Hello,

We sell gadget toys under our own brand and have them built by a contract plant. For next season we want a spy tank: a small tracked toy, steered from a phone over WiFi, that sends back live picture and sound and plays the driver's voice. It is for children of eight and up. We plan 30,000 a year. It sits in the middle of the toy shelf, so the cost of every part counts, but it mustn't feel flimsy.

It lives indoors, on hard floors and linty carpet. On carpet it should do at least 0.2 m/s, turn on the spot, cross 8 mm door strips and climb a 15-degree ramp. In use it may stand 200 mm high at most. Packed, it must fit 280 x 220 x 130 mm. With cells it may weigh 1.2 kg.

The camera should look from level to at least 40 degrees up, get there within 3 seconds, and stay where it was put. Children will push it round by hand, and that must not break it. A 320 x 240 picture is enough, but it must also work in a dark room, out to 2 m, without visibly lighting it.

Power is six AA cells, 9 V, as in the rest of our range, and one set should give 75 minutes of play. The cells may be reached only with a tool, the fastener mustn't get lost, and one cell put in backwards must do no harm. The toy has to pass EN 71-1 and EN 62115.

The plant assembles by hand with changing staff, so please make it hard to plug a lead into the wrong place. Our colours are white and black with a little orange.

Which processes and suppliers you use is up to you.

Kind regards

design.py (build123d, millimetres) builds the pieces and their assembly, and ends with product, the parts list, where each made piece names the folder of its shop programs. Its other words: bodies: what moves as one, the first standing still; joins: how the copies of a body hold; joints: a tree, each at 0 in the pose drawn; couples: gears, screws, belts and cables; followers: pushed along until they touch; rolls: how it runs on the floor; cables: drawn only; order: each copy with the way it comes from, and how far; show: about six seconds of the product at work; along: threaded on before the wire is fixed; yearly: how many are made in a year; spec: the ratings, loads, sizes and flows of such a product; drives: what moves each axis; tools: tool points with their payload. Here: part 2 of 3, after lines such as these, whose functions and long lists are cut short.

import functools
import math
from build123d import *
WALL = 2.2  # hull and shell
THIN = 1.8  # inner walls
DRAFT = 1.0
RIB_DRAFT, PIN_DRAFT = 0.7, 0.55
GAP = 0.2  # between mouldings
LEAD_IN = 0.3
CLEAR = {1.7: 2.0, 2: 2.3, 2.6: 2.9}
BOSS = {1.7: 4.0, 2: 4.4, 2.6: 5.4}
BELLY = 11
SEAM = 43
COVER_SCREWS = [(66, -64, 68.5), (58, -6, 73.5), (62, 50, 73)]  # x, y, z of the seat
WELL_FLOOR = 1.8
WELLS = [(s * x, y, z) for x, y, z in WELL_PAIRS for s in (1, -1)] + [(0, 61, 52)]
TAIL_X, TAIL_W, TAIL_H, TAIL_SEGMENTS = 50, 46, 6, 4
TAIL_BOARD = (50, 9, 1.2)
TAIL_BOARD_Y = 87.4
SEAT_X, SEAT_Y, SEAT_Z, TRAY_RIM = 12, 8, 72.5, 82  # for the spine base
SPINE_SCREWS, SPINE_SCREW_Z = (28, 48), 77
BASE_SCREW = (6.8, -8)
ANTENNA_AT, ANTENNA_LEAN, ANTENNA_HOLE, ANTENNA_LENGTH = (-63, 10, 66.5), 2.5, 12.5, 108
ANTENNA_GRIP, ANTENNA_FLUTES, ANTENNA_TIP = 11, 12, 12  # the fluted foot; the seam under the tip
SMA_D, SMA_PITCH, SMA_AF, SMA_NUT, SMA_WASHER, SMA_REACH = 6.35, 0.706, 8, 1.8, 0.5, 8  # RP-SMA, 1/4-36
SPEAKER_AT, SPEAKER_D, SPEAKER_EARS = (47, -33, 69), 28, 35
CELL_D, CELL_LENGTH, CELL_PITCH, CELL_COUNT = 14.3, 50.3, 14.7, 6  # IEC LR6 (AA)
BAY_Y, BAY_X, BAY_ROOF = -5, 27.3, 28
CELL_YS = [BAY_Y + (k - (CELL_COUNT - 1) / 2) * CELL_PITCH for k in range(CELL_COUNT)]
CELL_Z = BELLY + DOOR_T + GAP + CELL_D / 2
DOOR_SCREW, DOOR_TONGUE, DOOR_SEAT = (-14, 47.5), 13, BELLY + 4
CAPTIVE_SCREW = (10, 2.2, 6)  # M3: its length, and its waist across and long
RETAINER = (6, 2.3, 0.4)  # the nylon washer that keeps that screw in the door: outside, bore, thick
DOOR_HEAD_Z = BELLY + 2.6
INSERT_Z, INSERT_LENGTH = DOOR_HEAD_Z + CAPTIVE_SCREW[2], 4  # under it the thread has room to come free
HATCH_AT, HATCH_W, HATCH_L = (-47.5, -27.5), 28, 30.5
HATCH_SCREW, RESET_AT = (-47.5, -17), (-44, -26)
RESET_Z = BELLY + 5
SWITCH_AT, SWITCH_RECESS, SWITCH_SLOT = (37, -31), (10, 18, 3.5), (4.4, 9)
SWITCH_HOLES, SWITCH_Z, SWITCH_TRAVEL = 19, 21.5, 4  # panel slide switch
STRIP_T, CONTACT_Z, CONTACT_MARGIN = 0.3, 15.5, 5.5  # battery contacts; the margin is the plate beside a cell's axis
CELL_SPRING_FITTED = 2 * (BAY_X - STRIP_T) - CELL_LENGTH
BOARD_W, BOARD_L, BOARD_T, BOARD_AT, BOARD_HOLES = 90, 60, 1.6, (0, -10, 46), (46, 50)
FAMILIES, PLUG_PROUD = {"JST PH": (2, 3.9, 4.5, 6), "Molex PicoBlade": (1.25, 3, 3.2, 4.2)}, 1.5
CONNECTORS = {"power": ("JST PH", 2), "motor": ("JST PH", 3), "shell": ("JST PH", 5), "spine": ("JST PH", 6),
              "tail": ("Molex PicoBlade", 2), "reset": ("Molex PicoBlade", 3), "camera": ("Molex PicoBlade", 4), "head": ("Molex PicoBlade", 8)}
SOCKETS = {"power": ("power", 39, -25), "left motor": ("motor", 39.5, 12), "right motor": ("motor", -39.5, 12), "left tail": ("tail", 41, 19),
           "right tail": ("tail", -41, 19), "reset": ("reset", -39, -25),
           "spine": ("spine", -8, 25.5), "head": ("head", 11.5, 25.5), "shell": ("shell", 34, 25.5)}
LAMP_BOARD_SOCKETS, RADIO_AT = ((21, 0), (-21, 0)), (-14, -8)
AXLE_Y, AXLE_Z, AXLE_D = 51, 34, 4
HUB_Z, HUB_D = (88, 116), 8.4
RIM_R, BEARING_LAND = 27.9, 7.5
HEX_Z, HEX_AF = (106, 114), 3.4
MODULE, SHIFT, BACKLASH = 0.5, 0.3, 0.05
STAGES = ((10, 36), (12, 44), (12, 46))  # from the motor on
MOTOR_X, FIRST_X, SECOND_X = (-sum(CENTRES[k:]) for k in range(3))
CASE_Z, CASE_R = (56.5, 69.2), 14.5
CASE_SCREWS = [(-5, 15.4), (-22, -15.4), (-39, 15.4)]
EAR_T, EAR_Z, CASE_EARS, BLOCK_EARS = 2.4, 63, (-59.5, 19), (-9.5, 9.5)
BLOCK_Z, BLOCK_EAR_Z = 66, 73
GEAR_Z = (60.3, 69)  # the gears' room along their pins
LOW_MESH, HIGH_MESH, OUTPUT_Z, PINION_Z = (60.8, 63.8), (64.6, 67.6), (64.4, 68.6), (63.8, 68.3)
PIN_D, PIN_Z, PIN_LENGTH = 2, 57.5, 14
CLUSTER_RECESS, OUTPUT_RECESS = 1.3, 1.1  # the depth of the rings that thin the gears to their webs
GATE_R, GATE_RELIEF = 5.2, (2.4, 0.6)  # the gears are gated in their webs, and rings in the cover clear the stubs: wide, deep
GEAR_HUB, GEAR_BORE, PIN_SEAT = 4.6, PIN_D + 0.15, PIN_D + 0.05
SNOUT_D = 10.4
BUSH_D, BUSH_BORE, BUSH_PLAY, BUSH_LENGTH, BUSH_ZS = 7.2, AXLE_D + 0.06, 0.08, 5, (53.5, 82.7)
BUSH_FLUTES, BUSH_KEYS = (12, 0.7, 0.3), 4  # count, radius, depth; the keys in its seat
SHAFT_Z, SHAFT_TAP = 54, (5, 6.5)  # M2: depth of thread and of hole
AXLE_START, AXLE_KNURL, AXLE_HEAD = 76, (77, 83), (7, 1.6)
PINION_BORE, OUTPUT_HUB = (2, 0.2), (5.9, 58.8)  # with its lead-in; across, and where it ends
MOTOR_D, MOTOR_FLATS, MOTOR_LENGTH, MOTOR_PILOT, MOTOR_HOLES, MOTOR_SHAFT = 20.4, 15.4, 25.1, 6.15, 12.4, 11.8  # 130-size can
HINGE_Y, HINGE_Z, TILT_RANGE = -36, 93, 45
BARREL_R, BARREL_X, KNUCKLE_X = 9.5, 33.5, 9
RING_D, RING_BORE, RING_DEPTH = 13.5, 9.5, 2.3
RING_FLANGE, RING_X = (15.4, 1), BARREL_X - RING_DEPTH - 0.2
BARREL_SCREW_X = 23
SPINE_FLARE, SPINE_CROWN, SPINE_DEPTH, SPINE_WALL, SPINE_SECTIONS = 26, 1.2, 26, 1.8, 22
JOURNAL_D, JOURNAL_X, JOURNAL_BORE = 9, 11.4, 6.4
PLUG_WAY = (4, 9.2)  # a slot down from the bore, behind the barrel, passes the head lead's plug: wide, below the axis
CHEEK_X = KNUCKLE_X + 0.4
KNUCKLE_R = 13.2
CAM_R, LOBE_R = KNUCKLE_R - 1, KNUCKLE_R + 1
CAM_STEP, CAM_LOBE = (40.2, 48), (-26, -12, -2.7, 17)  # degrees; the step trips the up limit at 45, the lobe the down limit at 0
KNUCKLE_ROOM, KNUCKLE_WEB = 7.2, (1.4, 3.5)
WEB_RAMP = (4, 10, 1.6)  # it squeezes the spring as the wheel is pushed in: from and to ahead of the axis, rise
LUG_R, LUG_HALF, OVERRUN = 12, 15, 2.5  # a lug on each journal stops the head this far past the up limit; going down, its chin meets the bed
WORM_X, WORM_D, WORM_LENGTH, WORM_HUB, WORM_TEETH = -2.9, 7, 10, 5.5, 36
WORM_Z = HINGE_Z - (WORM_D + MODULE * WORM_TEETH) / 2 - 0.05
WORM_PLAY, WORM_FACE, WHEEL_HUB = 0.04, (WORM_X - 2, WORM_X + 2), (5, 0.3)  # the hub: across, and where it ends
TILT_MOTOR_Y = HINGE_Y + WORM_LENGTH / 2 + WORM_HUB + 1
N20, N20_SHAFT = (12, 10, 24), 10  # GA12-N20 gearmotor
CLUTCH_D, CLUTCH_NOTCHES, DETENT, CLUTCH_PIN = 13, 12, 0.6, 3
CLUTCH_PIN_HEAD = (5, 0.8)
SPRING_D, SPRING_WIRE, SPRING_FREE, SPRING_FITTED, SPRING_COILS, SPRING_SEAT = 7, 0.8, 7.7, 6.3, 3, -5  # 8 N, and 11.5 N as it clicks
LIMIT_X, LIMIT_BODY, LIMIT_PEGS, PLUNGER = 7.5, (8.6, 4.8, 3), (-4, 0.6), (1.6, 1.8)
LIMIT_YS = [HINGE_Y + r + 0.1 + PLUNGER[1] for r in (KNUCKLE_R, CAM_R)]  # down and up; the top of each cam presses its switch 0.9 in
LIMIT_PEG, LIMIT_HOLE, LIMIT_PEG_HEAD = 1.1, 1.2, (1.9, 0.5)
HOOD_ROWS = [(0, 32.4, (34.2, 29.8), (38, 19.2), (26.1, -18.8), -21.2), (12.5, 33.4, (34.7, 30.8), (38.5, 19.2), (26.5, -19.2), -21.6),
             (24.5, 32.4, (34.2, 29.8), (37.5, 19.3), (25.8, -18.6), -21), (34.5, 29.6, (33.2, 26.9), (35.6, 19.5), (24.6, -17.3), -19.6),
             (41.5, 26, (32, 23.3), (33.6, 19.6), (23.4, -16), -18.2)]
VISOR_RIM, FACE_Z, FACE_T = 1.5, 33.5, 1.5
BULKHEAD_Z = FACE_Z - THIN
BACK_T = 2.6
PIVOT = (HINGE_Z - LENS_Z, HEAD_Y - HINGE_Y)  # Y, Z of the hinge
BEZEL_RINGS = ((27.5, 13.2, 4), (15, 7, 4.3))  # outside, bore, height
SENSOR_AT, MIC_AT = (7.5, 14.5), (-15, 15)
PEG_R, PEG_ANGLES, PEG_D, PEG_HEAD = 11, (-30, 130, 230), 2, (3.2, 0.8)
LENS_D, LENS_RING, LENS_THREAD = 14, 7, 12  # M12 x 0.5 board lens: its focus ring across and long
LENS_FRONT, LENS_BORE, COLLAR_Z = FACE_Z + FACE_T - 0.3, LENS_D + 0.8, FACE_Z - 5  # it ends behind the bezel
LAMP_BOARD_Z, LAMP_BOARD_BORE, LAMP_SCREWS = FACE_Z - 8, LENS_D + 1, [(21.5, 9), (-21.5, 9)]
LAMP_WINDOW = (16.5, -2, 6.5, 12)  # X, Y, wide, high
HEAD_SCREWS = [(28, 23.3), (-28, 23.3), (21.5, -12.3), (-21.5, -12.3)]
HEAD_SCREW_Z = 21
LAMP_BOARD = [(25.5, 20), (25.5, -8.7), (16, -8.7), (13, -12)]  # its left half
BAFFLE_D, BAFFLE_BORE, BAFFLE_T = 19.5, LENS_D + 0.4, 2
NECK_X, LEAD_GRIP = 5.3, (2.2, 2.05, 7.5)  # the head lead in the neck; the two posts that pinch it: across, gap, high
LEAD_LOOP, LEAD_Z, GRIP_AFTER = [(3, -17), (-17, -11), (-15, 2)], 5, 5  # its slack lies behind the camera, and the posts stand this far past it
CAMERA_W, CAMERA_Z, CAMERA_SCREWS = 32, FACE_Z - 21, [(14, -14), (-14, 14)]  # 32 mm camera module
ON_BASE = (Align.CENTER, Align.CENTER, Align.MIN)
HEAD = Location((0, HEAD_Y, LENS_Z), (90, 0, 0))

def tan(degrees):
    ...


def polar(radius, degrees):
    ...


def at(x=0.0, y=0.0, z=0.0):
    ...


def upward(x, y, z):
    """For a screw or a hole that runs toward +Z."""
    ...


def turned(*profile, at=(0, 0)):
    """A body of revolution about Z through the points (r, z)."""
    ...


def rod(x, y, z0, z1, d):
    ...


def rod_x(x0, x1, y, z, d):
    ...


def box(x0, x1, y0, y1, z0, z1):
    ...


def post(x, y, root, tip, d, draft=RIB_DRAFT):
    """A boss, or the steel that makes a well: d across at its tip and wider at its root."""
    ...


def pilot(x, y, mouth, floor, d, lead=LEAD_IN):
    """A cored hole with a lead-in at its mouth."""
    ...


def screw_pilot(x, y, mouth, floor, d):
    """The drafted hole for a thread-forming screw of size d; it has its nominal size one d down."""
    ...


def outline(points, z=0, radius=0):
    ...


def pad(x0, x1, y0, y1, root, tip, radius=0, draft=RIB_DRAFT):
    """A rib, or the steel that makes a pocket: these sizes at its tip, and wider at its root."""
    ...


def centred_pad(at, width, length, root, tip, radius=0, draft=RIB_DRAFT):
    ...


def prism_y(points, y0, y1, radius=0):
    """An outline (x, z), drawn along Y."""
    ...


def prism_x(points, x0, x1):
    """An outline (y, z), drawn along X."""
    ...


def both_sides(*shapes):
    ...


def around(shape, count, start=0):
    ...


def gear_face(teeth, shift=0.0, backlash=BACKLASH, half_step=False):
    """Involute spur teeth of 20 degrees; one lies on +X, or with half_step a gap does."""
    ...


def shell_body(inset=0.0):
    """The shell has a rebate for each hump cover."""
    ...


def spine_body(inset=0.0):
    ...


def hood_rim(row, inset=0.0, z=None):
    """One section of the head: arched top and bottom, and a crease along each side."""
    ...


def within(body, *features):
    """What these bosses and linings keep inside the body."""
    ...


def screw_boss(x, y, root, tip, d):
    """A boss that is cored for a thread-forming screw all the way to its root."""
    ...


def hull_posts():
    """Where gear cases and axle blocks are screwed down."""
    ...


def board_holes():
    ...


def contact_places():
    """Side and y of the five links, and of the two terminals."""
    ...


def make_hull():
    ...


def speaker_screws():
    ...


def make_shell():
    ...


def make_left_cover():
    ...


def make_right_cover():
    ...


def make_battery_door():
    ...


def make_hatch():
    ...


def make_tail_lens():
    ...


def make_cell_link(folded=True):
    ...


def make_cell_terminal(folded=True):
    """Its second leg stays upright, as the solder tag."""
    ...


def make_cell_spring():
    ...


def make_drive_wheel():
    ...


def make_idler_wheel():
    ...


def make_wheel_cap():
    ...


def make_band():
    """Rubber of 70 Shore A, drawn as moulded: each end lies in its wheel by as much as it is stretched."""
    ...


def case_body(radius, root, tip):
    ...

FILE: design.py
def ear(x, inner, root, screw):
    """A flat ear from inner out past x, slotted for its screw so that it needs no side core."""
    tip = screw + math.copysign(4, screw - root)
    plate = pad(inner, x + math.copysign(3.6, x - inner), -EAR_T / 2 + 0.05, EAR_T / 2 - 0.05, root, tip)
    end = Solid.make_cylinder(CLEAR[2.6] / 2, 2 * EAR_T, Plane((x, -EAR_T, screw), z_dir=(0, 1, 0)))
    return plate - end - pad(x - CLEAR[2.6] / 2, x + CLEAR[2.6] / 2, -EAR_T, EAR_T, tip, screw, draft=DRAFT)


def bush_seat(mouth, floor):
    """The bush slips in, so that its seat bears no hoop stress; keys in its flutes stop it turning."""
    count, radius, depth = BUSH_FLUTES
    key = rod(BUSH_D / 2 + radius - depth, 0, mouth - 0.5, floor - 1, 2 * radius - BUSH_PLAY)
    return pilot(0, 0, mouth, floor, BUSH_D + BUSH_PLAY) - around(key, BUSH_KEYS, 180 / count)


def make_gear_case():
    back, joint = CASE_Z
    with BuildPart() as case:
        add(case_body(CASE_R, joint, back))
        add([post(x, y, joint, back, BOSS[2]) for x, y in CASE_SCREWS] + [ear(x, x - math.copysign(6, x), joint, EAR_Z) for x in CASE_EARS])
        add(case_body(CASE_R - THIN, joint, back + THIN), mode=Mode.SUBTRACT)
        add([post(0, 0, back + 1, BUSH_ZS[0] - 1.5, SNOUT_D), *(post(x, 0, back + 1, GEAR_Z[0] - GAP, 4.6) for x in (FIRST_X, SECOND_X))])
        add([bush_seat(back + THIN, BUSH_ZS[0]), *(pilot(x, 0, GEAR_Z[0] - GAP, PIN_Z, PIN_SEAT) for x in (FIRST_X, SECOND_X))],
            mode=Mode.SUBTRACT)
        add([screw_pilot(x, y, joint, back + 2.5, 2) for x, y in CASE_SCREWS], mode=Mode.SUBTRACT)
        # The face for a 130-size motor
        add([pilot(MOTOR_X, 0, back, back + 2, MOTOR_PILOT + 0.1), *(rod(MOTOR_X + way * MOTOR_HOLES / 2, 0, back, back + 2, 2.2) for way in (1, -1))],
            mode=Mode.SUBTRACT)
    return case.part


def make_gear_cover():
    joint, end = CASE_Z[1], BUSH_ZS[1] + BUSH_LENGTH - GAP
    wide, deep = GATE_RELIEF
    with BuildPart() as cover:
        add([case_body(CASE_R, joint, joint + THIN), *(post(x, y, joint, joint + THIN, BOSS[2] + 0.3) for x, y in CASE_SCREWS)])
        add([post(0, 0, joint + 1, end, SNOUT_D), *(post(x, 0, joint + 1, PIN_Z + PIN_LENGTH + 1.2, 4.4) for x in (FIRST_X, SECOND_X))])
        add(post(0, 0, joint + 1, joint + THIN + deep, 2 * (GATE_R + THIN) + wide))  # it keeps the wall at the snout's foot, over the ring
        add([post(0, 0, joint, BUSH_ZS[1], 5.6), bush_seat(end, BUSH_ZS[1])], mode=Mode.SUBTRACT)
        add([pilot(x, 0, joint, PIN_Z + PIN_LENGTH + GAP, PIN_SEAT) for x in (FIRST_X, SECOND_X)], mode=Mode.SUBTRACT)
        add([rod(x, y, joint, joint + 2, CLEAR[2]) for x, y in CASE_SCREWS], mode=Mode.SUBTRACT)
        for x in (0, FIRST_X):
            revolve(web_recess(x + GATE_R - wide / 2, x + GATE_R + wide / 2, joint, deep), Axis((x, 0, 0), (0, 0, 1)), mode=Mode.SUBTRACT)
    return cover.part


def make_pinion():
    (bore, lead_in), (back, front) = PINION_BORE, PINION_Z
    with BuildPart() as pinion:
        with BuildSketch(Plane.XY.offset(back)):
            add(gear_face(STAGES[0][0], SHIFT, half_step=True))
        extrude(amount=front - back)
        with Locations(at(z=front), upward(0, 0, back)):
            CounterSinkHole(bore / 2, bore / 2 + lead_in, counter_sink_angle=90)
    return pinion.part


def web_recess(inner, outer, face, depth):
    """The section of the ring that thins a moulded gear to its web."""
    return Face(Wire.make_polygon([(inner, 0, face), (inner + 0.2, 0, face + depth), (outer - 0.2, 0, face + depth), (outer, 0, face)]))


def make_first_gear():
    with BuildPart() as gear:
        with BuildSketch(Plane.XY.offset(HIGH_MESH[0])):
            add(gear_face(STAGES[0][1], -SHIFT))
        extrude(amount=HIGH_MESH[1] - HIGH_MESH[0])
        with BuildSketch(Plane.XY.offset(GEAR_Z[0])):
            add(gear_face(STAGES[1][0], SHIFT, half_step=True))
        extrude(amount=HIGH_MESH[0] - GEAR_Z[0])
        with BuildSketch(Plane.XY.offset(HIGH_MESH[1])):
            Circle(GEAR_HUB / 2)
        extrude(amount=GEAR_Z[1] - HIGH_MESH[1])
        revolve(web_recess(3.5, 6.9, HIGH_MESH[1], -CLUSTER_RECESS), Axis.Z, mode=Mode.SUBTRACT)
        with Locations(upward(0, 0, GEAR_Z[0])):
            CounterSinkHole(GEAR_BORE / 2, GEAR_BORE / 2 + 0.2, counter_sink_angle=90)
    return gear.part


def make_second_gear():
    with BuildPart() as gear:
        with BuildSketch(Plane.XY.offset(LOW_MESH[0])):
            add(gear_face(STAGES[1][1], -SHIFT))
        extrude(amount=LOW_MESH[1] - LOW_MESH[0])
        with BuildSketch(Plane.XY.offset(LOW_MESH[1])):
            add(gear_face(STAGES[2][0], SHIFT, half_step=True))
        extrude(amount=GEAR_Z[1] - LOW_MESH[1])
        with BuildSketch(Plane.XY.offset(GEAR_Z[0])):
            Circle(GEAR_HUB / 2)
        extrude(amount=LOW_MESH[0] - GEAR_Z[0])
        revolve(web_recess(3.5, 8.9, LOW_MESH[0], CLUSTER_RECESS), Axis.Z, mode=Mode.SUBTRACT)
        with Locations(upward(0, 0, GEAR_Z[0])):
            CounterSinkHole(GEAR_BORE / 2, GEAR_BORE / 2 + 0.2, counter_sink_angle=90)
    return gear.part


def make_output_gear():
    """Its long hub grips the shaft's knurl, and keeps the inner bush in its seat."""
    (back, front), (hub_d, hub_end), bore = OUTPUT_Z, OUTPUT_HUB, AXLE_D - 0.05
    with BuildPart() as gear:
        with BuildSketch(Plane.XY.offset(back)):
            add(gear_face(STAGES[2][1], -SHIFT))
        extrude(amount=front - back)
        with BuildSketch(Plane.XY.offset(front)):
            Circle(7.6 / 2)
        extrude(amount=GEAR_Z[1] - front)
        with BuildSketch(Plane.XY.offset(back)):
            Circle(hub_d / 2)
        extrude(amount=hub_end - back, taper=PIN_DRAFT)
        revolve([web_recess(4, 9.2, back, OUTPUT_RECESS), web_recess(4, 9.2, front, -OUTPUT_RECESS)], Axis.Z, mode=Mode.SUBTRACT)
        with Locations(at(z=GEAR_Z[1])):
            CounterSinkHole(bore / 2, bore / 2 + LEAD_IN, counter_sink_angle=90)
        add(post(0, 0, hub_end, GEAR_Z[1] - BEARING_LAND + 1, bore), mode=Mode.SUBTRACT)
    return gear.part


def bush_flutes(z0, z1):
    count, radius, depth = BUSH_FLUTES
    return around(rod(BUSH_D / 2 + radius - depth, 0, z0, z1, 2 * radius), count, 180 / count)


def make_bush():
    """A hub on the shaft keeps it in its seat. Each chamfer ends in a flat, so that the punch has no feather edge."""
    bore, outside, flat, rim = BUSH_BORE / 2, BUSH_D / 2, 0.15, 0.35
    end = [(bore, 0.2), (bore + flat, 0.2), (bore + flat + 0.2, 0), (outside - rim - LEAD_IN, 0), (outside - rim, LEAD_IN), (outside, LEAD_IN)]
    with BuildPart() as bush:
        with BuildSketch(Plane.XZ):
            Polygon(*end, *((r, BUSH_LENGTH - z) for r, z in reversed(end)), align=None)
        revolve(axis=Axis.Z)
        add(bush_flutes(0, BUSH_LENGTH), mode=Mode.SUBTRACT)
    return bush.part


def shaft_profile():
    r = AXLE_D / 2
    return [(0, SHAFT_Z), (r - 0.3, SHAFT_Z), (r, SHAFT_Z + 0.4), (r, HEX_Z[1] - 0.5), (r - 0.4, HEX_Z[1]), (0, HEX_Z[1])]


def make_drive_shaft():
    end, (thread, hole) = HEX_Z[1], SHAFT_TAP
    with BuildPart() as shaft:
        with BuildSketch(Plane.XZ):
            Polygon(*shaft_profile(), align=None)
        revolve(axis=Axis.Z)
        with BuildSketch(Plane.XY.offset(HEX_Z[0])):
            Circle(AXLE_D)
            RegularPolygon(HEX_AF / 2, 6, major_radius=False, mode=Mode.SUBTRACT)
        extrude(amount=end - HEX_Z[0], mode=Mode.SUBTRACT)
        add(turned((0, end), (1, end), (1, end - thread), (0.8, end - thread), (0.8, end - hole), (0, end - hole - 0.48)), mode=Mode.SUBTRACT)
    return shaft.part


def axle_profile():
    r, seat, (d, high) = AXLE_D / 2, HUB_Z[1] + 0.3, AXLE_HEAD
    return [(0, AXLE_START), (r - 0.4, AXLE_START), (r, AXLE_START + 0.8), (r, seat - 0.2), (r + 0.2, seat), (d / 2, seat), (d / 2, seat + high - 0.4),
            (d / 2 - 0.4, seat + high), (0, seat + high)]


def make_idler_axle():
    with BuildPart() as axle:
        with BuildSketch(Plane.XZ):
            Polygon(*axle_profile(), align=None)
        revolve(axis=Axis.Z)
    return axle.part


def make_axle_block():
    """The axle is pressed home on the floor of its hole, which sets the wheel's end play."""
    end, bore, land = HUB_Z[0] - 0.3, AXLE_D - 0.05, AXLE_START + BEARING_LAND
    with BuildPart() as block:
        add([post(0, 0, BLOCK_Z, end, SNOUT_D), *(ear(x, math.copysign(3, x), BLOCK_Z, BLOCK_EAR_Z) for x in BLOCK_EARS)])
        add([pilot(0, 0, end, AXLE_START, bore, 0.5), post(0, 0, end, land, bore, PIN_DRAFT), post(0, 0, BLOCK_Z, AXLE_START - THIN, SNOUT_D - 2 * WALL)],
            mode=Mode.SUBTRACT)
    return block.part


# ---------------------------------------------------------------- spine and tilt drive


def about_hinge(radius, degrees):
    """The (y, z) at this radius from the hinge; 0 degrees is rearward and 90 up."""
    y, z = polar(radius, degrees)
    return HINGE_Y + y, HINGE_Z + z


def hinge_disc(x0, x1, d):
    """A round room on the hinge's axis, its ends drafted up and down from the parting there."""
    lean = d * tan(RIB_DRAFT)
    wedge = [(x0, HINGE_Z), (x0 + lean, HINGE_Z - d), (x1 - lean, HINGE_Z - d), (x1, HINGE_Z), (x1 - lean, HINGE_Z + d), (x0 + lean, HINGE_Z + d)]
    return rod_x(x0 - 1, x1 + 1, HINGE_Y, HINGE_Z, d) & prism_y(wedge, HINGE_Y - d, HINGE_Y + d)


def barrel():
    rim = BARREL_X - 0.3
    solid = turned((0, -BARREL_X), (BARREL_R, -rim), (BARREL_R, rim), (0, BARREL_X))
    return solid.fillet(1.5, solid.edges().filter_by(GeomType.CIRCLE)).moved(Location((0, HINGE_Y, HINGE_Z), (0, 90, 0)))


def barrel_room():
    x = RING_X - 1.6
    return hinge_disc(-x, x, 2 * (BARREL_R - SPINE_WALL))


def lug_swings():
    """The room that each stop lug swings in; its lower face is the stop."""
    low, high = about_hinge(LUG_R + 0.4, -TILT_RANGE - OVERRUN - LUG_HALF), about_hinge(LUG_R + 0.4, LUG_HALF + OVERRUN + 1)
    back = HINGE_Y + KNUCKLE_R
    return both_sides(prism_x([(HINGE_Y, HINGE_Z), low, (back, low[1]), (back, HINGE_Z), (back - 0.2, high[1]), high], KNUCKLE_X - 1, JOURNAL_X + 0.5))


def hinge_seats():
    """Bearings for the head's journals, room for its stop lugs, and the seats of the rings."""
    return [rod_x(-JOURNAL_X - 0.5, JOURNAL_X + 0.5, HINGE_Y, HINGE_Z, JOURNAL_D + GAP), *lug_swings(),
            *both_sides(rod_x(RING_X + 0.5, BARREL_X + 1, HINGE_Y, HINGE_Z, RING_D + GAP),
                        hinge_disc(RING_X - GAP, RING_X + RING_FLANGE[1] + GAP, RING_FLANGE[0] + GAP))]


def limit_pegs():
    return [(s * (LIMIT_X + x), y + 3.4) for s, y in zip((1, -1), LIMIT_YS) for x in LIMIT_PEGS]


SPINE_FRONT = HINGE_Y + BARREL_R + GAP
CABLE_WAY = 15.2  # the head lead passes inside this x


def spine_front(half=40):
    """Under the hinge's axis, the barrel belongs to the spine base."""
    return prism_x([(-70, HINGE_Z), (SPINE_FRONT, HINGE_Z), (SPINE_FRONT + 0.5, 40), (-70, 40)], -half, half)


def knuckle_slot():
    return pad(-CHEEK_X, CHEEK_X, -50, HINGE_Y + KNUCKLE_R - 0.5, 105, HINGE_Z - 1)


def base_notches():
    """Ways through the spine base for the head's neck and its lead."""
    return [pad(-CHEEK_X + 0.1, CHEEK_X - 0.1, -50, HINGE_Y, HINGE_Z + 1, HINGE_Z - CAM_R - 0.8),
            pad(JOURNAL_X + 0.1, CABLE_WAY, HINGE_Y, -20, HINGE_Z + 1, HINGE_Z - 2.8)]


def make_spine(staked=True):
    """As moulded, its pegs are straight; they are staked under the limit switches."""
    switch_top, switch_foot, motor_top = HINGE_Z + LIMIT_BODY[2] / 2, HINGE_Z - LIMIT_BODY[2] / 2, WORM_Z + N20[1] / 2
    head_d, head_high = LIMIT_PEG_HEAD
    with BuildPart() as room:
        add([spine_body(SPINE_WALL), barrel_room()])
        add(both_sides(pad(CABLE_WAY, 40, HINGE_Y - 1, SPINE_FRONT + SPINE_WALL + 0.4, 105, 60) - barrel_room()), mode=Mode.SUBTRACT)
        add(pad(-JOURNAL_X + 0.1, JOURNAL_X - 0.1, -50, HINGE_Y + KNUCKLE_R - 0.6, 105, HINGE_Z), mode=Mode.SUBTRACT)
    with BuildPart() as spine:
        add([spine_body(), barrel()])
        add([room.part], mode=Mode.SUBTRACT)
        add(spine_front(), mode=Mode.SUBTRACT)
        add(shell_body().moved(Location((0, GAP, GAP))), mode=Mode.SUBTRACT)
        # Bosses, a rib that holds the tilt motor down, and pegs for the limit switches
        add(within(spine_body(SPINE_WALL / 2), *(screw_boss(0, y, 100, SPINE_SCREW_Z, 2.6) for y in SPINE_SCREWS),
                   pad(-1.5, -0.5, TILT_MOTOR_Y + 9, TILT_MOTOR_Y + 21, 100, motor_top),
                   *(post(x, y, 100, switch_top, 2.6) for x, y in limit_pegs())))
        add([rod(x, y, switch_top + 0.5, switch_foot - (0 if staked else head_high * (head_d / LIMIT_PEG) ** 2), LIMIT_PEG) for x, y in limit_pegs()])
        if staked:
            add([rod(x, y, switch_foot, switch_foot - head_high, head_d) for x, y in limit_pegs()])
        add(both_sides(screw_boss(BARREL_SCREW_X, HINGE_Y, HINGE_Z + BARREL_R - 1.2, HINGE_Z, 2)))
        add([knuckle_slot(), *hinge_seats()], mode=Mode.SUBTRACT)
    return spine.part


def make_spine_base():
    floor, rim, motor_floor = SEAT_Z + THIN, TRAY_RIM, WORM_Z - N20[1] / 2
    nose, end = HINGE_Y - BARREL_R + 1, TILT_MOTOR_Y + N20[2]
    motor_side = WORM_X + N20[0] / 2 + 0.1
    with BuildPart() as base:
        add(barrel())
        add([barrel_room(), box(-40, 40, -50, -20, HINGE_Z, 110)], mode=Mode.SUBTRACT)
        add(pad(-JOURNAL_X + 0.3, JOURNAL_X - 0.3, nose, end + 5, HINGE_Z, SEAT_Z, 1.5))
        add(within(hinge_disc(-20, 20, 2 * BARREL_R - SPINE_WALL), pad(-JOURNAL_X, JOURNAL_X, -50, -20, SEAT_Z + 10, HINGE_Z)))
        add(pad(-CHEEK_X + GAP, CHEEK_X - GAP, nose + 1.6, end + 3.4, HINGE_Z + 1, floor), mode=Mode.SUBTRACT)
        add(pad(-13, 13, SPINE_FRONT, 20, HINGE_Z + 1, rim), mode=Mode.SUBTRACT)
        # Cradle of the gearmotor
        add([pad(-CHEEK_X, motor_side + 1, y - 0.6, y + 0.6, floor - 1, motor_floor) for y in (TILT_MOTOR_Y + 4, end - 5)])
        add([pad(motor_side + 0.1, motor_side + 1.3, TILT_MOTOR_Y - 1.3, end + 1.3, floor - 1, rim - 2),
             pad(-CHEEK_X, motor_side + 1, TILT_MOTOR_Y - 1.3, TILT_MOTOR_Y - 0.15, floor - 1, motor_floor + 1.6),
             pad(-CHEEK_X, motor_side + 1, end + 0.15, end + 1.3, floor - 1, motor_floor + 2.4), post(*BASE_SCREW, floor - 1, rim, BOSS[2.6])])
        # A pad that takes the worm's thrust when the head is forced up
        add(pad(WORM_X - 0.7, WORM_X + 0.7, nose + 1, HINGE_Y - WORM_LENGTH / 2 - 0.3, floor - 1, WORM_Z - 1))
        add(within(barrel(), *both_sides(post(BARREL_SCREW_X, HINGE_Y, HINGE_Z - BARREL_R, HINGE_Z, 6.8))))
        add(both_sides(post(BARREL_SCREW_X, HINGE_Y, HINGE_Z - BARREL_R - 1, HINGE_Z - 1.6, 4.2),
                       rod(BARREL_SCREW_X, HINGE_Y, HINGE_Z - 2, HINGE_Z + 1, CLEAR[2])), mode=Mode.SUBTRACT)
        add([screw_pilot(*BASE_SCREW, SEAT_Z, rim - 1.2, 2.6), *base_notches(), *hinge_seats()], mode=Mode.SUBTRACT)
    return base.part


def make_hinge_ring():
    flange_d, flange_t = RING_FLANGE
    with BuildPart() as ring:
        Cylinder(flange_d / 2, flange_t, align=ON_BASE)
        Cylinder(RING_D / 2, RING_DEPTH + 0.3, align=ON_BASE)
        Hole(RING_BORE / 2)
        fillet(ring.edges().group_by(Axis.Z)[-1], 0.5)
    return ring.part


def flat_shaft(d, flat, z0, z1):
    """The N20's shaft: round, with a flat on +Y."""
    return rod(0, 0, z0, z1, d) - box(-d, d, flat - d / 2, d, z0, z1)


def make_worm():
    lead, half, pitch_r = math.pi * MODULE, WORM_LENGTH / 2, WORM_D / 2
    width = lambda r: lead / 4 + WORM_PLAY / 2 + (r - pitch_r) * tan(20)
    root, past = pitch_r - 1.25 * MODULE, pitch_r + MODULE + 0.1
    section = Face(Wire.make_polygon([(root, 0, -width(root)), (past, 0, -width(past)), (past, 0, width(past)), (root, 0, width(root))]))
    groove = Solid.sweep(section, Edge.make_helix(lead, lead, pitch_r), is_frenet=True).rotate(Axis.Z, 90)
    with BuildPart() as worm:
        add(rod(0, 0, -half, half, WORM_D + 2 * MODULE).rotate(Axis.Z, 37))
        for k in range(-4, 4):
            add(groove.moved(Location((0, 0, k * lead))), mode=Mode.SUBTRACT)
        add(rod(0, 0, -half - WORM_HUB, -half, 2 * root - 0.3))
        # The shaft's flat drives it, and its tip seats on the step of the bore
        mouth, step = -half - WORM_HUB, HINGE_Y - TILT_MOTOR_Y + N20_SHAFT
        add([post(0, 0, mouth, step - BEARING_LAND, 3.05, 3), flat_shaft(2.97, 2.48, mouth, step), post(0, 0, step, half, 1.7)], mode=Mode.SUBTRACT)
    return worm.part


CLUTCH_FACE = -KNUCKLE_ROOM + 0.05


def make_worm_wheel():
    near, far = WORM_FACE
    notch = Solid.extrude(Face(Wire.make_polygon([(1, -DETENT - 0.1, CLUTCH_FACE - 0.1), (1, DETENT + 0.1, CLUTCH_FACE - 0.1), (1, 0, CLUTCH_FACE + DETENT)])),
                          (CLUTCH_D / 2, 0, 0))
    with BuildPart() as wheel:
        with BuildSketch(Plane.XY.offset(near)):
            add(gear_face(WORM_TEETH, backlash=WORM_PLAY))
        extrude(amount=far - near)
        with BuildSketch(Plane.XY.offset(near)):
            Circle(CLUTCH_D / 2)
        extrude(amount=CLUTCH_FACE - near)
        revolve(web_recess(5, 7, far, -2.4), Axis.Z, mode=Mode.SUBTRACT)
        add(post(0, 0, far, SPRING_SEAT, SPRING_D + 0.4, DRAFT), mode=Mode.SUBTRACT)
        add(post(0, 0, SPRING_SEAT, WHEEL_HUB[1], WHEEL_HUB[0]))  # inside the spring; it keeps the wheel square as it clicks over
        with Locations(upward(0, 0, CLUTCH_FACE)):
            CounterBoreHole((CLUTCH_PIN + 0.15) / 2, SPRING_D / 2, DETENT + 0.1)
        with PolarLocations(0, CLUTCH_NOTCHES):
            add(notch, mode=Mode.SUBTRACT)
    return wheel.part


def make_clutch_spring():
    with BuildPart() as spring:
        Cylinder(SPRING_D / 2, SPRING_FITTED, align=ON_BASE)
        Hole(SPRING_D / 2 - SPRING_WIRE)
    return spring.part


# ---------------------------------------------------------------- head


def peg_places():
    return [polar(PEG_R, angle) for angle in PEG_ANGLES]


def visor(inset=VISOR_RIM, floor=FACE_Z):
    return Solid.make_loft([hood_rim(HOOD_ROWS[-1], inset - 0.03, HOOD_ROWS[-1][0] + 1), hood_rim(HOOD_ROWS[-1], inset + 0.2, floor)], ruled=True)


def hood_room(less=0.0):
    rear, _, middle, brow, _ = HOOD_ROWS
    return Solid.make_loft([hood_rim(rear, 1.5 - less, -1), hood_rim(rear, 1.8 - less, 18), hood_rim(middle, 2.2 - less), hood_rim(brow, 2 - less)], ruled=True)


def make_hood():
    board_face = LAMP_BOARD_Z + BOARD_T
    with BuildPart() as room:
        add(hood_room())
        add(box(-50, 50, -30, 20, BULKHEAD_Z, 50), mode=Mode.SUBTRACT)
        add([*both_sides(pad(23, 50, 0, 40, 50, BULKHEAD_Z)), visor(0, BULKHEAD_Z)], mode=Mode.SUBTRACT)
    with BuildPart() as hood:
        add(Solid.make_loft([hood_rim(row) for row in HOOD_ROWS]))
        add([room.part, visor()], mode=Mode.SUBTRACT)
        add([post(0, 0, BULKHEAD_Z + 1, COLLAR_Z, LENS_BORE + 2.6), *(post(x, y, BULKHEAD_Z + 1, board_face, 7.4) for x, y in LAMP_SCREWS),
             *(screw_boss(x, y, BULKHEAD_Z + 0.5, HEAD_SCREW_Z, 2) for x, y in HEAD_SCREWS)])
        # Ways for lens, sensor, microphone, lamps, the face plate's bosses and the bezel's pegs
        x, y, wide, high = LAMP_WINDOW
        add([post(0, 0, FACE_Z + 1, COLLAR_Z, LENS_BORE), rod(*SENSOR_AT, COLLAR_Z, FACE_Z, 6.2), rod(*MIC_AT, COLLAR_Z, FACE_Z, 7),
             *both_sides(centred_pad((x, y), wide, high, FACE_Z, BULKHEAD_Z, 1.5, 5)), *(post(*at, FACE_Z, board_face, BOSS[2] + 0.3) for at in LAMP_SCREWS),
             *(rod(*at, BULKHEAD_Z, FACE_Z, PEG_HEAD[0] + 0.6) for at in peg_places())], mode=Mode.SUBTRACT)
    return hood.part


def make_face_plate():
    with BuildPart() as plate:
        with BuildSketch(Plane.XY.offset(FACE_Z)):
            add(Face(hood_rim(HOOD_ROWS[-1], VISOR_RIM + 0.35, 0)))
            for places, d in (([(0, 0)], LENS_BORE), ([SENSOR_AT], 5.3), ([MIC_AT], 1.6), (peg_places(), PEG_D + 0.15)):
                with Locations(places):
                    Circle(d / 2, mode=Mode.SUBTRACT)
        extrude(amount=FACE_T, dir=(0, 0, 1))
        with Locations(LAMP_SCREWS):
            add(screw_boss(0, 0, FACE_Z, LAMP_BOARD_Z + BOARD_T + 0.1, 2))
    return plate.part


def bead(outside, bore, high, at, z):
    """A ring of half-elliptic section that lies on z."""
    middle, half = (outside + bore) / 4, (outside - bore) / 4
    with BuildPart() as ring:
        with BuildSketch(Plane.XZ):
            with Locations((middle, z)):
                Ellipse(half, high)
                Rectangle(2 * outside, 2 * high, align=(Align.CENTER, Align.MAX), mode=Mode.SUBTRACT)
        revolve(axis=Axis.Z)
    return ring.part.moved(Location(at))


def make_bezel(staked=True):
    """As moulded, its pegs are straight; they are staked behind the face plate."""
    back, (large, small), (head_d, head_high) = FACE_Z + FACE_T, BEZEL_RINGS, PEG_HEAD
    coring = lambda outside, bore, high, wall, centre: turned((bore / 2 + wall, back), (bore / 2 + wall + 0.3, back + high - 2),
                                                              (outside / 2 - wall - 0.3, back + high - 2), (outside / 2 - wall, back), at=centre)
    with BuildPart() as bezel:
        add([bead(*large, (0, 0), back) - post(*SENSOR_AT, back + 6, back, small[1] + 1.6), bead(*small, SENSOR_AT, back)])
        # Both rings are cored from behind; the large one stays full under its pegs
        add(coring(*large, 1.7, (0, 0)) - [post(*SENSOR_AT, back + 5, back, small[0] - 0.6), *(post(x, y, back + 5, back, 4.2) for x, y in peg_places())],
            mode=Mode.SUBTRACT)
        add(coring(*small, 1.3, SENSOR_AT), mode=Mode.SUBTRACT)
        for x, y in peg_places():
            add(rod(x, y, FACE_Z - (0 if staked else head_high * (head_d / PEG_D) ** 2), back, PEG_D))
            if staked:
                add(rod(x, y, FACE_Z - head_high, FACE_Z, head_d))
    return bezel.part


def about_pivot(radius, degrees):
    """The head's (Y, Z) at this radius from the hinge; 0 degrees is rearward and 90 up."""
    back, up = polar(radius, degrees)
    return PIVOT[0] + up, PIVOT[1] - back

def neck(radius, top, root, x):
    """The knuckle and the neck that carries it, x to each side at the knuckle's rear and drafted toward the head."""
    on = lambda degrees: Vector(-x - 1, *about_pivot(radius, degrees))
    upper, lower = Vector(-x - 1, top, root), Vector(-x - 1, PIVOT[0] - radius - 0.3, root)
    tangent = lambda up, back: math.degrees(math.atan2(up, back) - math.copysign(math.acos(radius / math.hypot(up, back)), up))
    high, low = (on(tangent(end.Y - PIVOT[0], PIVOT[1] - root)) for end in (upper, lower))
    side = Face(Wire([Edge.make_three_point_arc(high, on(0), low), *Wire.make_polygon([low, lower, upper, high], close=False).edges()]))
    return Solid.extrude(side, (2 * x + 2, 0, 0)) & pad(-x, x, -10, 40, root, PIVOT[1] - radius - 0.1, draft=0.6)


def cam_relief(x0, x1):
    """Below its step the knuckle is turned down, and the up limit comes free."""
    on = lambda radius, degrees: Vector(x0, *about_pivot(radius, degrees))
    foot, top = on(CAM_R, CAM_STEP[0]), on(KNUCKLE_R, CAM_STEP[1])
    clear = top + (top - foot)
    edge = Wire.make_polygon([on(CAM_R, -89), Vector(x0, PIVOT[0] - CAM_R - 0.3, -1), Vector(x0, -5, -1), Vector(x0, -5, -40), Vector(x0, clear.Y, -40),
                              clear, foot], close=False)
    return Solid.extrude(Face(Wire([Edge.make_three_point_arc(foot, on(CAM_R, -40), on(CAM_R, -89)), *edge.edges()])), (x1 - x0, 0, 0))


def worm_way():
    return pad(-KNUCKLE_ROOM + 0.05, KNUCKLE_WEB[0] - 0.3, PIVOT[0] - CAM_R, PIVOT[0] - 1.5, 1, PIVOT[1] - KNUCKLE_R - 1, draft=0.6)


def lead_way(x0, x1):
    """The bore of the hollow journal, and the slot under it through which the lead's plug goes in edgewise."""
    (y, z), (wide, deep) = PIVOT, PLUG_WAY
    return rod_x(x0, x1, y, z, JOURNAL_BORE) + box(x0, x1, y - deep, y, z - wide / 2, z + wide / 2)


def pin_seat():
    """The clutch pin's hole, with a lead-in and a seat for its head."""
    (head_d, head_high), bore = CLUTCH_PIN_HEAD, CLUTCH_PIN - 0.04
    hole = pilot(0, 0, head_high - JOURNAL_X, KNUCKLE_WEB[1] + 0.5, bore) + rod(0, 0, -JOURNAL_X - 1, head_high - JOURNAL_X, head_d + 0.3)
    return hole.moved(Location((0, *PIVOT), (0, 90, 0)))


def make_head_back():
    y, z = PIVOT
    rear = HOOD_ROWS[0]
    with BuildPart() as knuckle:
        add(neck(KNUCKLE_R, y + KNUCKLE_R + 2, -1, KNUCKLE_X - GAP))
        fillet([edge for face in knuckle.faces().sort_by(Axis.X)[::len(knuckle.faces()) - 1] for edge in face.edges() if edge.center().Z < -2], 1)
        add(cam_relief(-10, 10), mode=Mode.SUBTRACT)
        add(prism_x([about_pivot(r, a) for r, a in zip((CAM_R - 0.3, LOBE_R, LOBE_R, CAM_R - 0.3), CAM_LOBE)], LIMIT_X - 1.5, LIMIT_X + 1))
    with BuildPart() as back:
        add(Solid.make_loft([hood_rim(rear), hood_rim(rear, 0.8, -BACK_T)], ruled=True))
        add(prism_y([(0, -BACK_T), (45, -BACK_T + 45 * tan(DRAFT)), (45, -5), (-45, -5), (-45, -BACK_T + 45 * tan(DRAFT))], -30, 40), mode=Mode.SUBTRACT)
        add([knuckle.part, rod_x(-JOURNAL_X, JOURNAL_X, y, z, JOURNAL_D),
             *both_sides(prism_x([PIVOT, *(about_pivot(LUG_R, a) for a in (-LUG_HALF, 0, LUG_HALF))], KNUCKLE_X - 1.4, JOURNAL_X))])
        add([neck(CAM_R - 1.6, y + KNUCKLE_R, 1, KNUCKLE_ROOM), worm_way()], mode=Mode.SUBTRACT)
        # The web that the clutch spring stands on, with its ramp
        near, (foot, tip, rise) = KNUCKLE_WEB[0], WEB_RAMP
        ramp = prism_y([(near - 0.1, z + foot), (near + rise, z + tip), (near + rise, z + tip + 1), (near - 0.1, z + tip + 1)], -10, 40)
        add((pad(*KNUCKLE_WEB, -10, 40, z - KNUCKLE_R, z + tip, draft=PIN_DRAFT) - ramp) & neck(CAM_R - 0.8, y + KNUCKLE_R + 1, -1, KNUCKLE_ROOM))
        # The rib that the worm wheel slides in on and clicks over, and the stop that leaves it on the axis
        add(Solid.make_loft([outline([(apex, y), (apex - 1.2, y + 1.2), (apex - 1.2, y - 1.2)], level)
                             for apex, level in ((CLUTCH_FACE + DETENT + 0.05, z - 11.2), (CLUTCH_FACE + DETENT - 0.35, z + 13))], ruled=True))
        add(pad(-KNUCKLE_ROOM - 0.5, WORM_FACE[0] - 0.7, y - 1.25, y + 1.25, z - 11.3, z - CLUTCH_D / 2 - 0.15))
        add([pin_seat(), lead_way(KNUCKLE_ROOM - 1, JOURNAL_X + 1)], mode=Mode.SUBTRACT)
        # Two posts that pinch the head lead, between its slack and the neck
        slack, (post_d, pinch, high) = Vector(LEAD_LOOP[-1]), LEAD_GRIP
        along = (Vector(NECK_X, y) - slack).normalized()
        aside = along.rotate(Axis.Z, 90) * (pinch + post_d) / 2
        add([post(place.X, place.Y, -0.5, high, post_d - 0.06) for place in (slack + along * GRIP_AFTER + aside * way for way in (1, -1))])
        # Posts for the camera, and wells whose sockets take the hood's bosses
        add([screw_boss(*at, -0.5, CAMERA_Z, 2) for at in CAMERA_SCREWS] + [post(*at, -0.5, HEAD_SCREW_Z + 1, 6.6) for at in HEAD_SCREWS])
        for at in HEAD_SCREWS:
            add([post(*at, -BACK_T, HEAD_SCREW_Z - 1.6, 4.1), rod(*at, HEAD_SCREW_Z - 2, HEAD_SCREW_Z, CLEAR[2]),
                 post(*at, HEAD_SCREW_Z + 1, HEAD_SCREW_Z, BOSS[2] + 0.2)], mode=Mode.SUBTRACT)
    return back.part


def make_light_baffle():
    with BuildPart() as baffle:
        with BuildSketch():
            Circle(BAFFLE_D / 2)
            Circle(BAFFLE_BORE / 2, mode=Mode.SUBTRACT)
        extrude(amount=BAFFLE_T)
    return baffle.part


# ---------------------------------------------------------------- boards


def make_main_board():
    with BuildPart() as board:
        with BuildSketch():
            Rectangle(BOARD_W, BOARD_L)
            with Locations(board_holes()):
                Circle(CLEAR[2.6] / 2, mode=Mode.SUBTRACT)
        extrude(amount=BOARD_T)
    return board.part


def lamp_board_outline():
    return LAMP_BOARD + [(-x, y) for x, y in reversed(LAMP_BOARD)]


def make_infrared_board():
    with BuildPart() as board:
        with BuildSketch():
            Polygon(*reversed(lamp_board_outline()), align=None)
            Circle(LAMP_BOARD_BORE / 2, mode=Mode.SUBTRACT)
            with Locations(LAMP_SCREWS):
                Circle(2.2 / 2, mode=Mode.SUBTRACT)
        extrude(amount=BOARD_T)
    return board.part


def make_tail_board():
    with BuildPart() as board:
        Box(*TAIL_BOARD, align=ON_BASE)
    return board.part


# ---------------------------------------------------------------- bought parts


def pan_head(d, high):
    """A pan head with a cross recess."""
    head = turned((0, 0), (d / 2, 0), (d / 2, 0.55 * high), (0.42 * d, 0.85 * high), (0.3 * d, high), (0, high))
    return head - [box(-a * d, a * d, -b * d, b * d, 0.4 * high, high) for a, b in ((0.26, 0.06), (0.06, 0.26))]


def make_tapping_screw(d, length):
    with BuildPart() as screw:
        add([pan_head(1.9 * d, 0.83 * d), turned((0, 0), (d / 2, 0), (d / 2, 0.8 * d - length), (0.1 * d, -length), (0, -length))])
    return screw.part


def make_machine_screw(d, length):
    with BuildPart() as screw:
        add([pan_head({2: 4, 3: 5.6}[d], 0.8 * d), turned((0, 0), (d / 2, 0), (d / 2, 0.12 * d - length), (0.38 * d, -length), (0, -length))])
    return screw.part


def make_captive_screw():
    """The retaining washer springs over its thread once, and then rides on its waist."""
    length, waist_d, waist = CAPTIVE_SCREW
    with BuildPart() as screw:
        add(make_machine_screw(3, length))
        add(turned((waist_d / 2, 0), (2, 0), (2, -waist), (waist_d / 2, -waist)), mode=Mode.SUBTRACT)
    return screw.part


def make_sleeve(outside, bore, z0, z1):
    with BuildPart() as sleeve:
        with BuildSketch(Plane.XY.offset(z0)):
            Circle(outside / 2)
            Circle(bore / 2, mode=Mode.SUBTRACT)
        extrude(amount=z1 - z0)
    return sleeve.part


def make_dowel(d, length):
    with BuildPart() as dowel:
        Cylinder(d / 2, length, align=ON_BASE)
        chamfer(dowel.edges().filter_by(GeomType.CIRCLE), d / 10)
    return dowel.part


def make_clutch_pin():
    r, (head_d, head_high) = CLUTCH_PIN / 2, CLUTCH_PIN_HEAD
    with BuildPart() as pin:
        add(turned((0, -head_high), (head_d / 2, -head_high), (head_d / 2, 0), (r, 0), (r, PIN_LENGTH - 0.8), (r - 0.7, PIN_LENGTH), (0, PIN_LENGTH)))
        add(rod(0, 0, 0.3, 3.3, CLUTCH_PIN + 0.05))
    return pin.part


def make_cell():
    with BuildPart() as cell:
        r = CELL_D / 2
        add(turned((0, 0), (r - 0.4, 0), (r, 0.5), (r, 48.6), (r - 0.4, 49.1), (2.55, 49.1), (2.55, CELL_LENGTH), (0, CELL_LENGTH)))
    return cell.part


def make_drive_motor():
    with BuildPart() as motor:
        add(rod(0, 0, -MOTOR_LENGTH, 0, MOTOR_D) & box(-15, 15, -MOTOR_FLATS / 2, MOTOR_FLATS / 2, -30, 0))
        add([rod(0, 0, -MOTOR_LENGTH - 2.1, 1.6, MOTOR_PILOT), *around(box(7.4, 7.8, 0.9, 2.5, -MOTOR_LENGTH - 2.6, -MOTOR_LENGTH), 2)])
        add([rod(0, 0, -MOTOR_LENGTH, 2, 2.06), *around(rod(MOTOR_HOLES / 2, 0, -3.5, 0, 2), 2)], mode=Mode.SUBTRACT)
    return motor.part


def make_motor_shaft():
    with BuildPart() as shaft:
        add([rod(0, 0, -MOTOR_LENGTH + 0.1, MOTOR_SHAFT, 2), rod(0, 0, MOTOR_SHAFT - 4.5, MOTOR_SHAFT - 0.3, 2.02)])
    return shaft.part


def make_tilt_motor():
    wide, high, length = N20
    with BuildPart() as motor:
        add([box(-wide / 2, wide / 2, -high / 2, high / 2, -9, 0), rod(0, 0, -length, -9, wide) & box(-wide, wide, -high / 2, high / 2, -length, 0),
             rod(0, 0, 0, 0.7, 4)])
        add(around(box(4, 4.3, -0.75, 0.75, -length - 1.8, -length), 2))
        add(rod(0, 0, -5, 1, 3.06), mode=Mode.SUBTRACT)
    return motor.part


def make_tilt_shaft():
    with BuildPart() as shaft:
        add([rod(0, 0, -4.9, 1, 3), flat_shaft(3, 2.5, 1, N20_SHAFT)])
    return shaft.part


def make_limit_switch():
    wide, deep, high = LIMIT_BODY
    with BuildPart() as switch:
        add(box(2.4 - wide, 2.4, 0, deep, -high / 2, high / 2))
        add([box(x - 0.4, x + 0.4, deep, deep + 2, -0.15, 0.15) for x in LIMIT_PEGS])
        add([box(-PLUNGER[0] / 2 - 0.05, PLUNGER[0] / 2 + 0.05, 0, 2.2, -0.65, 0.65),
             *(rod(x, 3.4, -high, high, LIMIT_HOLE) for x in LIMIT_PEGS)], mode=Mode.SUBTRACT)
    return switch.part


def make_limit_plunger():
    wide, reach = PLUNGER
    with BuildPart() as plunger:
        add([box(-wide / 2, wide / 2, 0.6 - reach, 1, -0.6, 0.6), rod_x(-wide / 2, wide / 2, 0.6 - reach, 0, 1.2)])
    return plunger.part


def make_power_switch():
    with BuildPart() as switch:
        add([box(-3.75, 3.75, -11.5, 11.5, 0, 0.5), box(-3.75, 3.75, -7, 7, 0, 7.5), *(box(-0.8, 0.8, y - 0.25, y + 0.25, 7.5, 11) for y in (-4.5, 0, 4.5))])
        add([box(-1.85, 1.85, -1.8 - SWITCH_TRAVEL / 2, 1.8 + SWITCH_TRAVEL / 2, 0, 3), *around(rod(0, SWITCH_HOLES / 2, 0, 1, 2.2), 2)], mode=Mode.SUBTRACT)
    return switch.part


def make_switch_knob():
    with BuildPart() as knob:
        add(box(-1.8, 1.8, -1.8, 1.8, -9, 2.95))
    return knob.part


def make_reset_button():
    with BuildPart() as button:
        add([box(-3, 3, -3, 3, 0, 3.5), rod(0, 0, -1.5, 0, 3.5), *around(box(2, 2.3, -0.4, 0.4, 3.5, 6), 2)])
    return button.part


def make_lamp():
    with BuildPart() as lamp:
        add([rod(0, 0, 0, 1, 3.8), rod(0, 0, 1, 3.66, 3), Solid.make_sphere(1.5, Plane((0, 0, 3.66)), 0, 90), *around(box(1, 1.5, -0.25, 0.25, -4, 0), 2)])
    return lamp.part


def make_light_sensor():
    with BuildPart() as sensor:
        add([rod(0, 0, 0, 3.4, 5.8), rod(0, 0, 3.4, 8.5, 5), Solid.make_sphere(2.5, Plane((0, 0, 8.5)), 0, 90)])
    return sensor.part


def make_microphone():
    with BuildPart() as microphone:
        add(rod(0, 0, 0, FACE_Z - LAMP_BOARD_Z - BOARD_T - 0.1, 6.6))
        add(rod(0, 0, 5, 7, 3), mode=Mode.SUBTRACT)
    return microphone.part


def make_camera():
    front = LENS_FRONT - CAMERA_Z
    with BuildPart() as camera:
        add([centred_pad((0, 0), CAMERA_W, CAMERA_W, 0, BOARD_T, 2, 0), box(-7.5, 7.5, -7.5, 7.5, BOARD_T, 5), rod(0, 0, 5, 11, 14),
             rod(0, 0, 11, front, LENS_THREAD), rod(0, 0, front - LENS_RING, front, LENS_D), box(-14.5, -10.5, -4, 4, -3.4, 0)])
        add([turned((0, front - 1.6), (2.5, front - 1.6), (4.6, front), (0, front)), *around(rod(*CAMERA_SCREWS[0], 0, BOARD_T, 2.2), 4)], mode=Mode.SUBTRACT)
        add(Solid.make_sphere(3, Plane((0, 0, front - 3.6)), 0, 90))
    return camera.part


def make_speaker():
    with BuildPart() as speaker:
        add(turned((0, -5), (7.5, -5), (7.5, -2.5), (SPEAKER_D / 2, -1), (SPEAKER_D / 2, 1.5), (SPEAKER_D / 2 - 1.5, 1.5), (4, -0.5), (0, 0.3)))
        add(around(pad(-2.6, 2.6, SPEAKER_D / 2 - 1, SPEAKER_EARS / 2 + 2.6, -1, 0, 1.5, 0), 2))
        add([box(x - 1, x + 1, 9.2, 9.5, -5, -1) for x in (4.5, -4.5)])
        add(around(rod(0, SPEAKER_EARS / 2, -1, 0, 2.2), 2), mode=Mode.SUBTRACT)
    return speaker.part


def hexagon(across, z0, z1):
    return Solid.extrude(Face(outline([polar(across / math.sqrt(3), 60 * k) for k in range(6)], z0)), (0, 0, z1 - z0))


def make_antenna_socket():
    with BuildPart() as socket:
        add([rod(0, 0, -THIN, SMA_REACH, SMA_D), hexagon(SMA_AF, -THIN - 2, -THIN), rod(0, 0, -THIN - 7, -THIN - 2, 3)])
    return socket.part


def make_socket_nut():
    with BuildPart() as nut:
        add(hexagon(SMA_AF, 0, SMA_NUT))
        add(rod(0, 0, 0, SMA_NUT, SMA_D), mode=Mode.SUBTRACT)
    return nut.part


def make_antenna():
    with BuildPart() as antenna:
        with BuildSketch(Plane.XZ):
            with BuildLine():
                Polyline((0, 6), (SMA_D / 2, 6), (SMA_D / 2, 0), (4.6, 0), (4.6, ANTENNA_GRIP), (4.9, ANTENNA_GRIP + 0.5), (4.9, 30))
                Spline((4.9, 30), (4.7, 50), (4.1, 68), (3.2, 84), (2.9, ANTENNA_LENGTH - 2.9), tangents=((0, 1), (0, 1)))
                RadiusArc((2.9, ANTENNA_LENGTH - 2.9), (0, ANTENNA_LENGTH), -2.9)
                Line((0, ANTENNA_LENGTH), (0, 6))
            make_face()
        revolve(axis=Axis.Z)
        add(around(rod(4.9, 0, 1, ANTENNA_GRIP - 2, 1.3), ANTENNA_FLUTES), mode=Mode.SUBTRACT)
        add(make_sleeve(10, 5.4, ANTENNA_LENGTH - ANTENNA_TIP, ANTENNA_LENGTH - ANTENNA_TIP + 0.4), mode=Mode.SUBTRACT)
    return antenna.part


def socket_size(connector):
    family, poles = CONNECTORS[connector]
    pitch, ends, deep, high = FAMILIES[family]
    return (poles - 1) * pitch + ends, deep, high


def make_socket(connector):
    wide, deep, high = socket_size(connector)
    with BuildPart() as socket:
        add(box(-wide / 2, wide / 2, -deep / 2, deep / 2, 0, high))
        add([box(0.5 - wide / 2, wide / 2 - 0.5, 0.5 - deep / 2, deep / 2 - 0.5, 1.2, high), box(-0.8, 0.8, 0, deep, 2, high)], mode=Mode.SUBTRACT)
    return socket.part


def make_plug(connector):
    """Its key runs in the slot of the socket."""
    wide, deep, high = socket_size(connector)
    with BuildPart() as plug:
        add([box(0.49 - wide / 2, wide / 2 - 0.49, 0.49 - deep / 2, deep / 2 - 0.49, 1.2, high + PLUG_PROUD),
             box(-0.7, 0.7, 0, deep / 2, 2.2, high + PLUG_PROUD),
             box(-wide / 2, wide / 2, 0.49 - deep / 2, deep / 2 - 0.49, high + 0.7, high + PLUG_PROUD)])
    return plug.part


# ---------------------------------------------------------------- places

SIDES = {"left": 1, "right": -1}


def facing(origin, x_dir, z_dir):
    return Location(Plane(origin, x_dir=x_dir, z_dir=z_dir))


def axles(y):
    return [facing((0, y, AXLE_Z), (0, 1, 0), (s, 0, 0)) for s in SIDES.values()]


def on(frames, *places):
    return [frame * place for frame in frames for place in places]


def contact_frames(places):
    return [facing((s * BAY_X, y, CONTACT_Z), (0, -s, 0), (-s, 0, 0)) for s, y in places]


REAR, FRONT = axles(AXLE_Y), axles(-AXLE_Y)
CELL_SPRINGS = [facing((way * (BAY_X - STRIP_T), y, CELL_Z), (0, 1, 0), (-way, 0, 0)) for y, way in zip(CELL_YS, (1, -1) * 3)]  # at each minus pole
CELLS = on(CELL_SPRINGS, at(z=CELL_SPRING_FITTED))
BOARD = at(*BOARD_AT)
BOARD_SOCKETS = {name: BOARD * at(x, y, BOARD_T) for name, (_, x, y) in SOCKETS.items()}
MOTOR_SOCKETS, TAIL_SOCKETS = ([BOARD_SOCKETS[f"{side} {load}"] for side in SIDES] for load in ("motor", "tail"))
HEAD_SOCKETS = [BOARD_SOCKETS["head"], HEAD * Location((*LAMP_BOARD_SOCKETS[0], LAMP_BOARD_Z), (180, 0, 90))]
CAMERA_SOCKET = HEAD * Location((*LAMP_BOARD_SOCKETS[1], LAMP_BOARD_Z), (180, 0, 90))
CLUTCH = facing((0, HINGE_Y, HINGE_Z), (0, 1, 0), (1, 0, 0))
TILT_MOTOR = Location((WORM_X, TILT_MOTOR_Y, WORM_Z), (90, 0, 0))
LIMITS = [Location((s * LIMIT_X, y, HINGE_Z), (0, 90 - 90 * s, 0)) for s, y in zip(SIDES.values(), LIMIT_YS)]
TAIL_LIGHTS = [facing((s * TAIL_X, TAIL_BOARD_Y, SEAM), (-1, 0, 0), (0, 1, 0)) for s in SIDES.values()]
HULL_SCREWS = [upward(x, y, z - WELL_FLOOR) for x, y, z in WELLS]
CHASSIS_SCREWS = [at(x, y, AXLE_Z + EAR_T / 2) for x, y in hull_posts()] + [BOARD * at(x, y, BOARD_T) for x, y in board_holes()]
SHELL_SCREWS = ([upward(s * x, y, z - THIN) for s in SIDES.values() for x, y, z in COVER_SCREWS]
                + [upward(0, y, SPINE_SCREW_Z - THIN) for y in SPINE_SCREWS] + [upward(*BASE_SCREW, SEAT_Z - THIN)])
SMALL_SCREWS = ([HEAD * upward(*place, LAMP_BOARD_Z) for place in LAMP_SCREWS] + [HEAD * at(*place, CAMERA_Z + BOARD_T) for place in CAMERA_SCREWS]
                + [HEAD * upward(*place, HEAD_SCREW_Z - 1.6) for place in HEAD_SCREWS]
                + [upward(s * BARREL_SCREW_X, HINGE_Y, HINGE_Z - 1.6) for s in SIDES.values()]
                + [upward(x, y, SPEAKER_AT[2] - 1) for x, y in speaker_screws()] + [upward(*HATCH_SCREW, BELLY + 1.8)])

if __name__ == "__main__":
    cell, link, terminal, cell_spring, lamp = make_cell(), make_cell_link(), make_cell_terminal(), make_cell_spring(), make_lamp()
    case, cover, motor, rotor, pinion = make_gear_case(), make_gear_cover(), make_drive_motor(), make_motor_shaft(), make_pinion()
    first, second, output = make_first_gear(), make_second_gear(), make_output_gear()
    shaft, bush, pin = make_drive_shaft(), make_bush(), make_dowel(PIN_D, PIN_LENGTH)
    drive_wheel, idler_wheel, cap, band = make_drive_wheel(), make_idler_wheel(), make_wheel_cap(), make_band()
    axle, block = make_idler_axle(), make_axle_block()
    ring, limit, plunger, tail_lens, tail_board = make_hinge_ring(), make_limit_switch(), make_limit_plunger(), make_tail_lens(), make_tail_board()
    motor_socket, tail_socket, head_socket = make_socket("motor"), make_socket("tail"), make_socket("head")
    motor_plug, tail_plug, head_plug = make_plug("motor"), make_plug("tail"), make_plug("head")
    hull_screw, frame_screw, case_screw = make_tapping_screw(2.6, 10), make_tapping_screw(2.6, 8), make_tapping_screw(2, 8)
    small_screw, switch_screw, cap_screw = make_tapping_screw(2, 6), make_tapping_screw(2, 5), make_tapping_screw(1.7, 6)
    motor_screw, wheel_screw, washer = make_machine_screw(2, 4), make_machine_screw(2, 6), make_sleeve(5, 2.2, 0, 0.3)
    assembly = Compound(children=[
        at() * make_hull(),  # Hull-1
        at() * make_shell(),  # Shell-1
        at() * make_left_cover(),  # Left hump cover-1
        at() * make_right_cover(),  # Right hump cover-1
        at(0, BAY_Y, BELLY) * make_battery_door(),  # Battery door-1
        at(*HATCH_AT, BELLY) * make_hatch(),  # Hatch-1
        upward(*DOOR_SCREW, INSERT_Z) * make_sleeve(4.08, 3, -INSERT_LENGTH, 0),  # Door insert-1
        upward(*DOOR_SCREW, DOOR_HEAD_Z) * make_captive_screw(),  # Door screw-1
        at(*DOOR_SCREW, DOOR_SEAT) * make_sleeve(*RETAINER[:2], 0, RETAINER[2]),  # Retaining washer-1
        *[place * cell for place in CELLS],  # Cell
        *[place * link for place in contact_frames(contact_places()[0])],  # Cell link
        *[place * terminal for place in contact_frames(contact_places()[1])],  # Cell terminal
        *[place * cell_spring for place in CELL_SPRINGS],  # Cell spring
        at(*SWITCH_AT, SWITCH_Z) * make_power_switch(),  # Power switch-1
        at(SWITCH_AT[0], SWITCH_AT[1] - SWITCH_TRAVEL / 2, SWITCH_Z) * make_switch_knob(),  # Switch knob-1
        at(*RESET_AT, RESET_Z) * make_reset_button(),  # Reset button-1
        BOARD * make_main_board(),  # Main board-1
        BOARD_SOCKETS["power"] * make_socket("power"),  # Socket-1
        BOARD_SOCKETS["power"] * make_plug("power"),  # Plug-1
        *[place * motor_socket for place in MOTOR_SOCKETS],  # Motor socket
        *[place * motor_plug for place in MOTOR_SOCKETS],  # Motor plug
        *[place * tail_socket for place in TAIL_SOCKETS],  # Tail socket
        *[place * tail_plug for place in TAIL_SOCKETS],  # Tail plug
        BOARD_SOCKETS["reset"] * make_socket("reset"),  # Reset socket-1
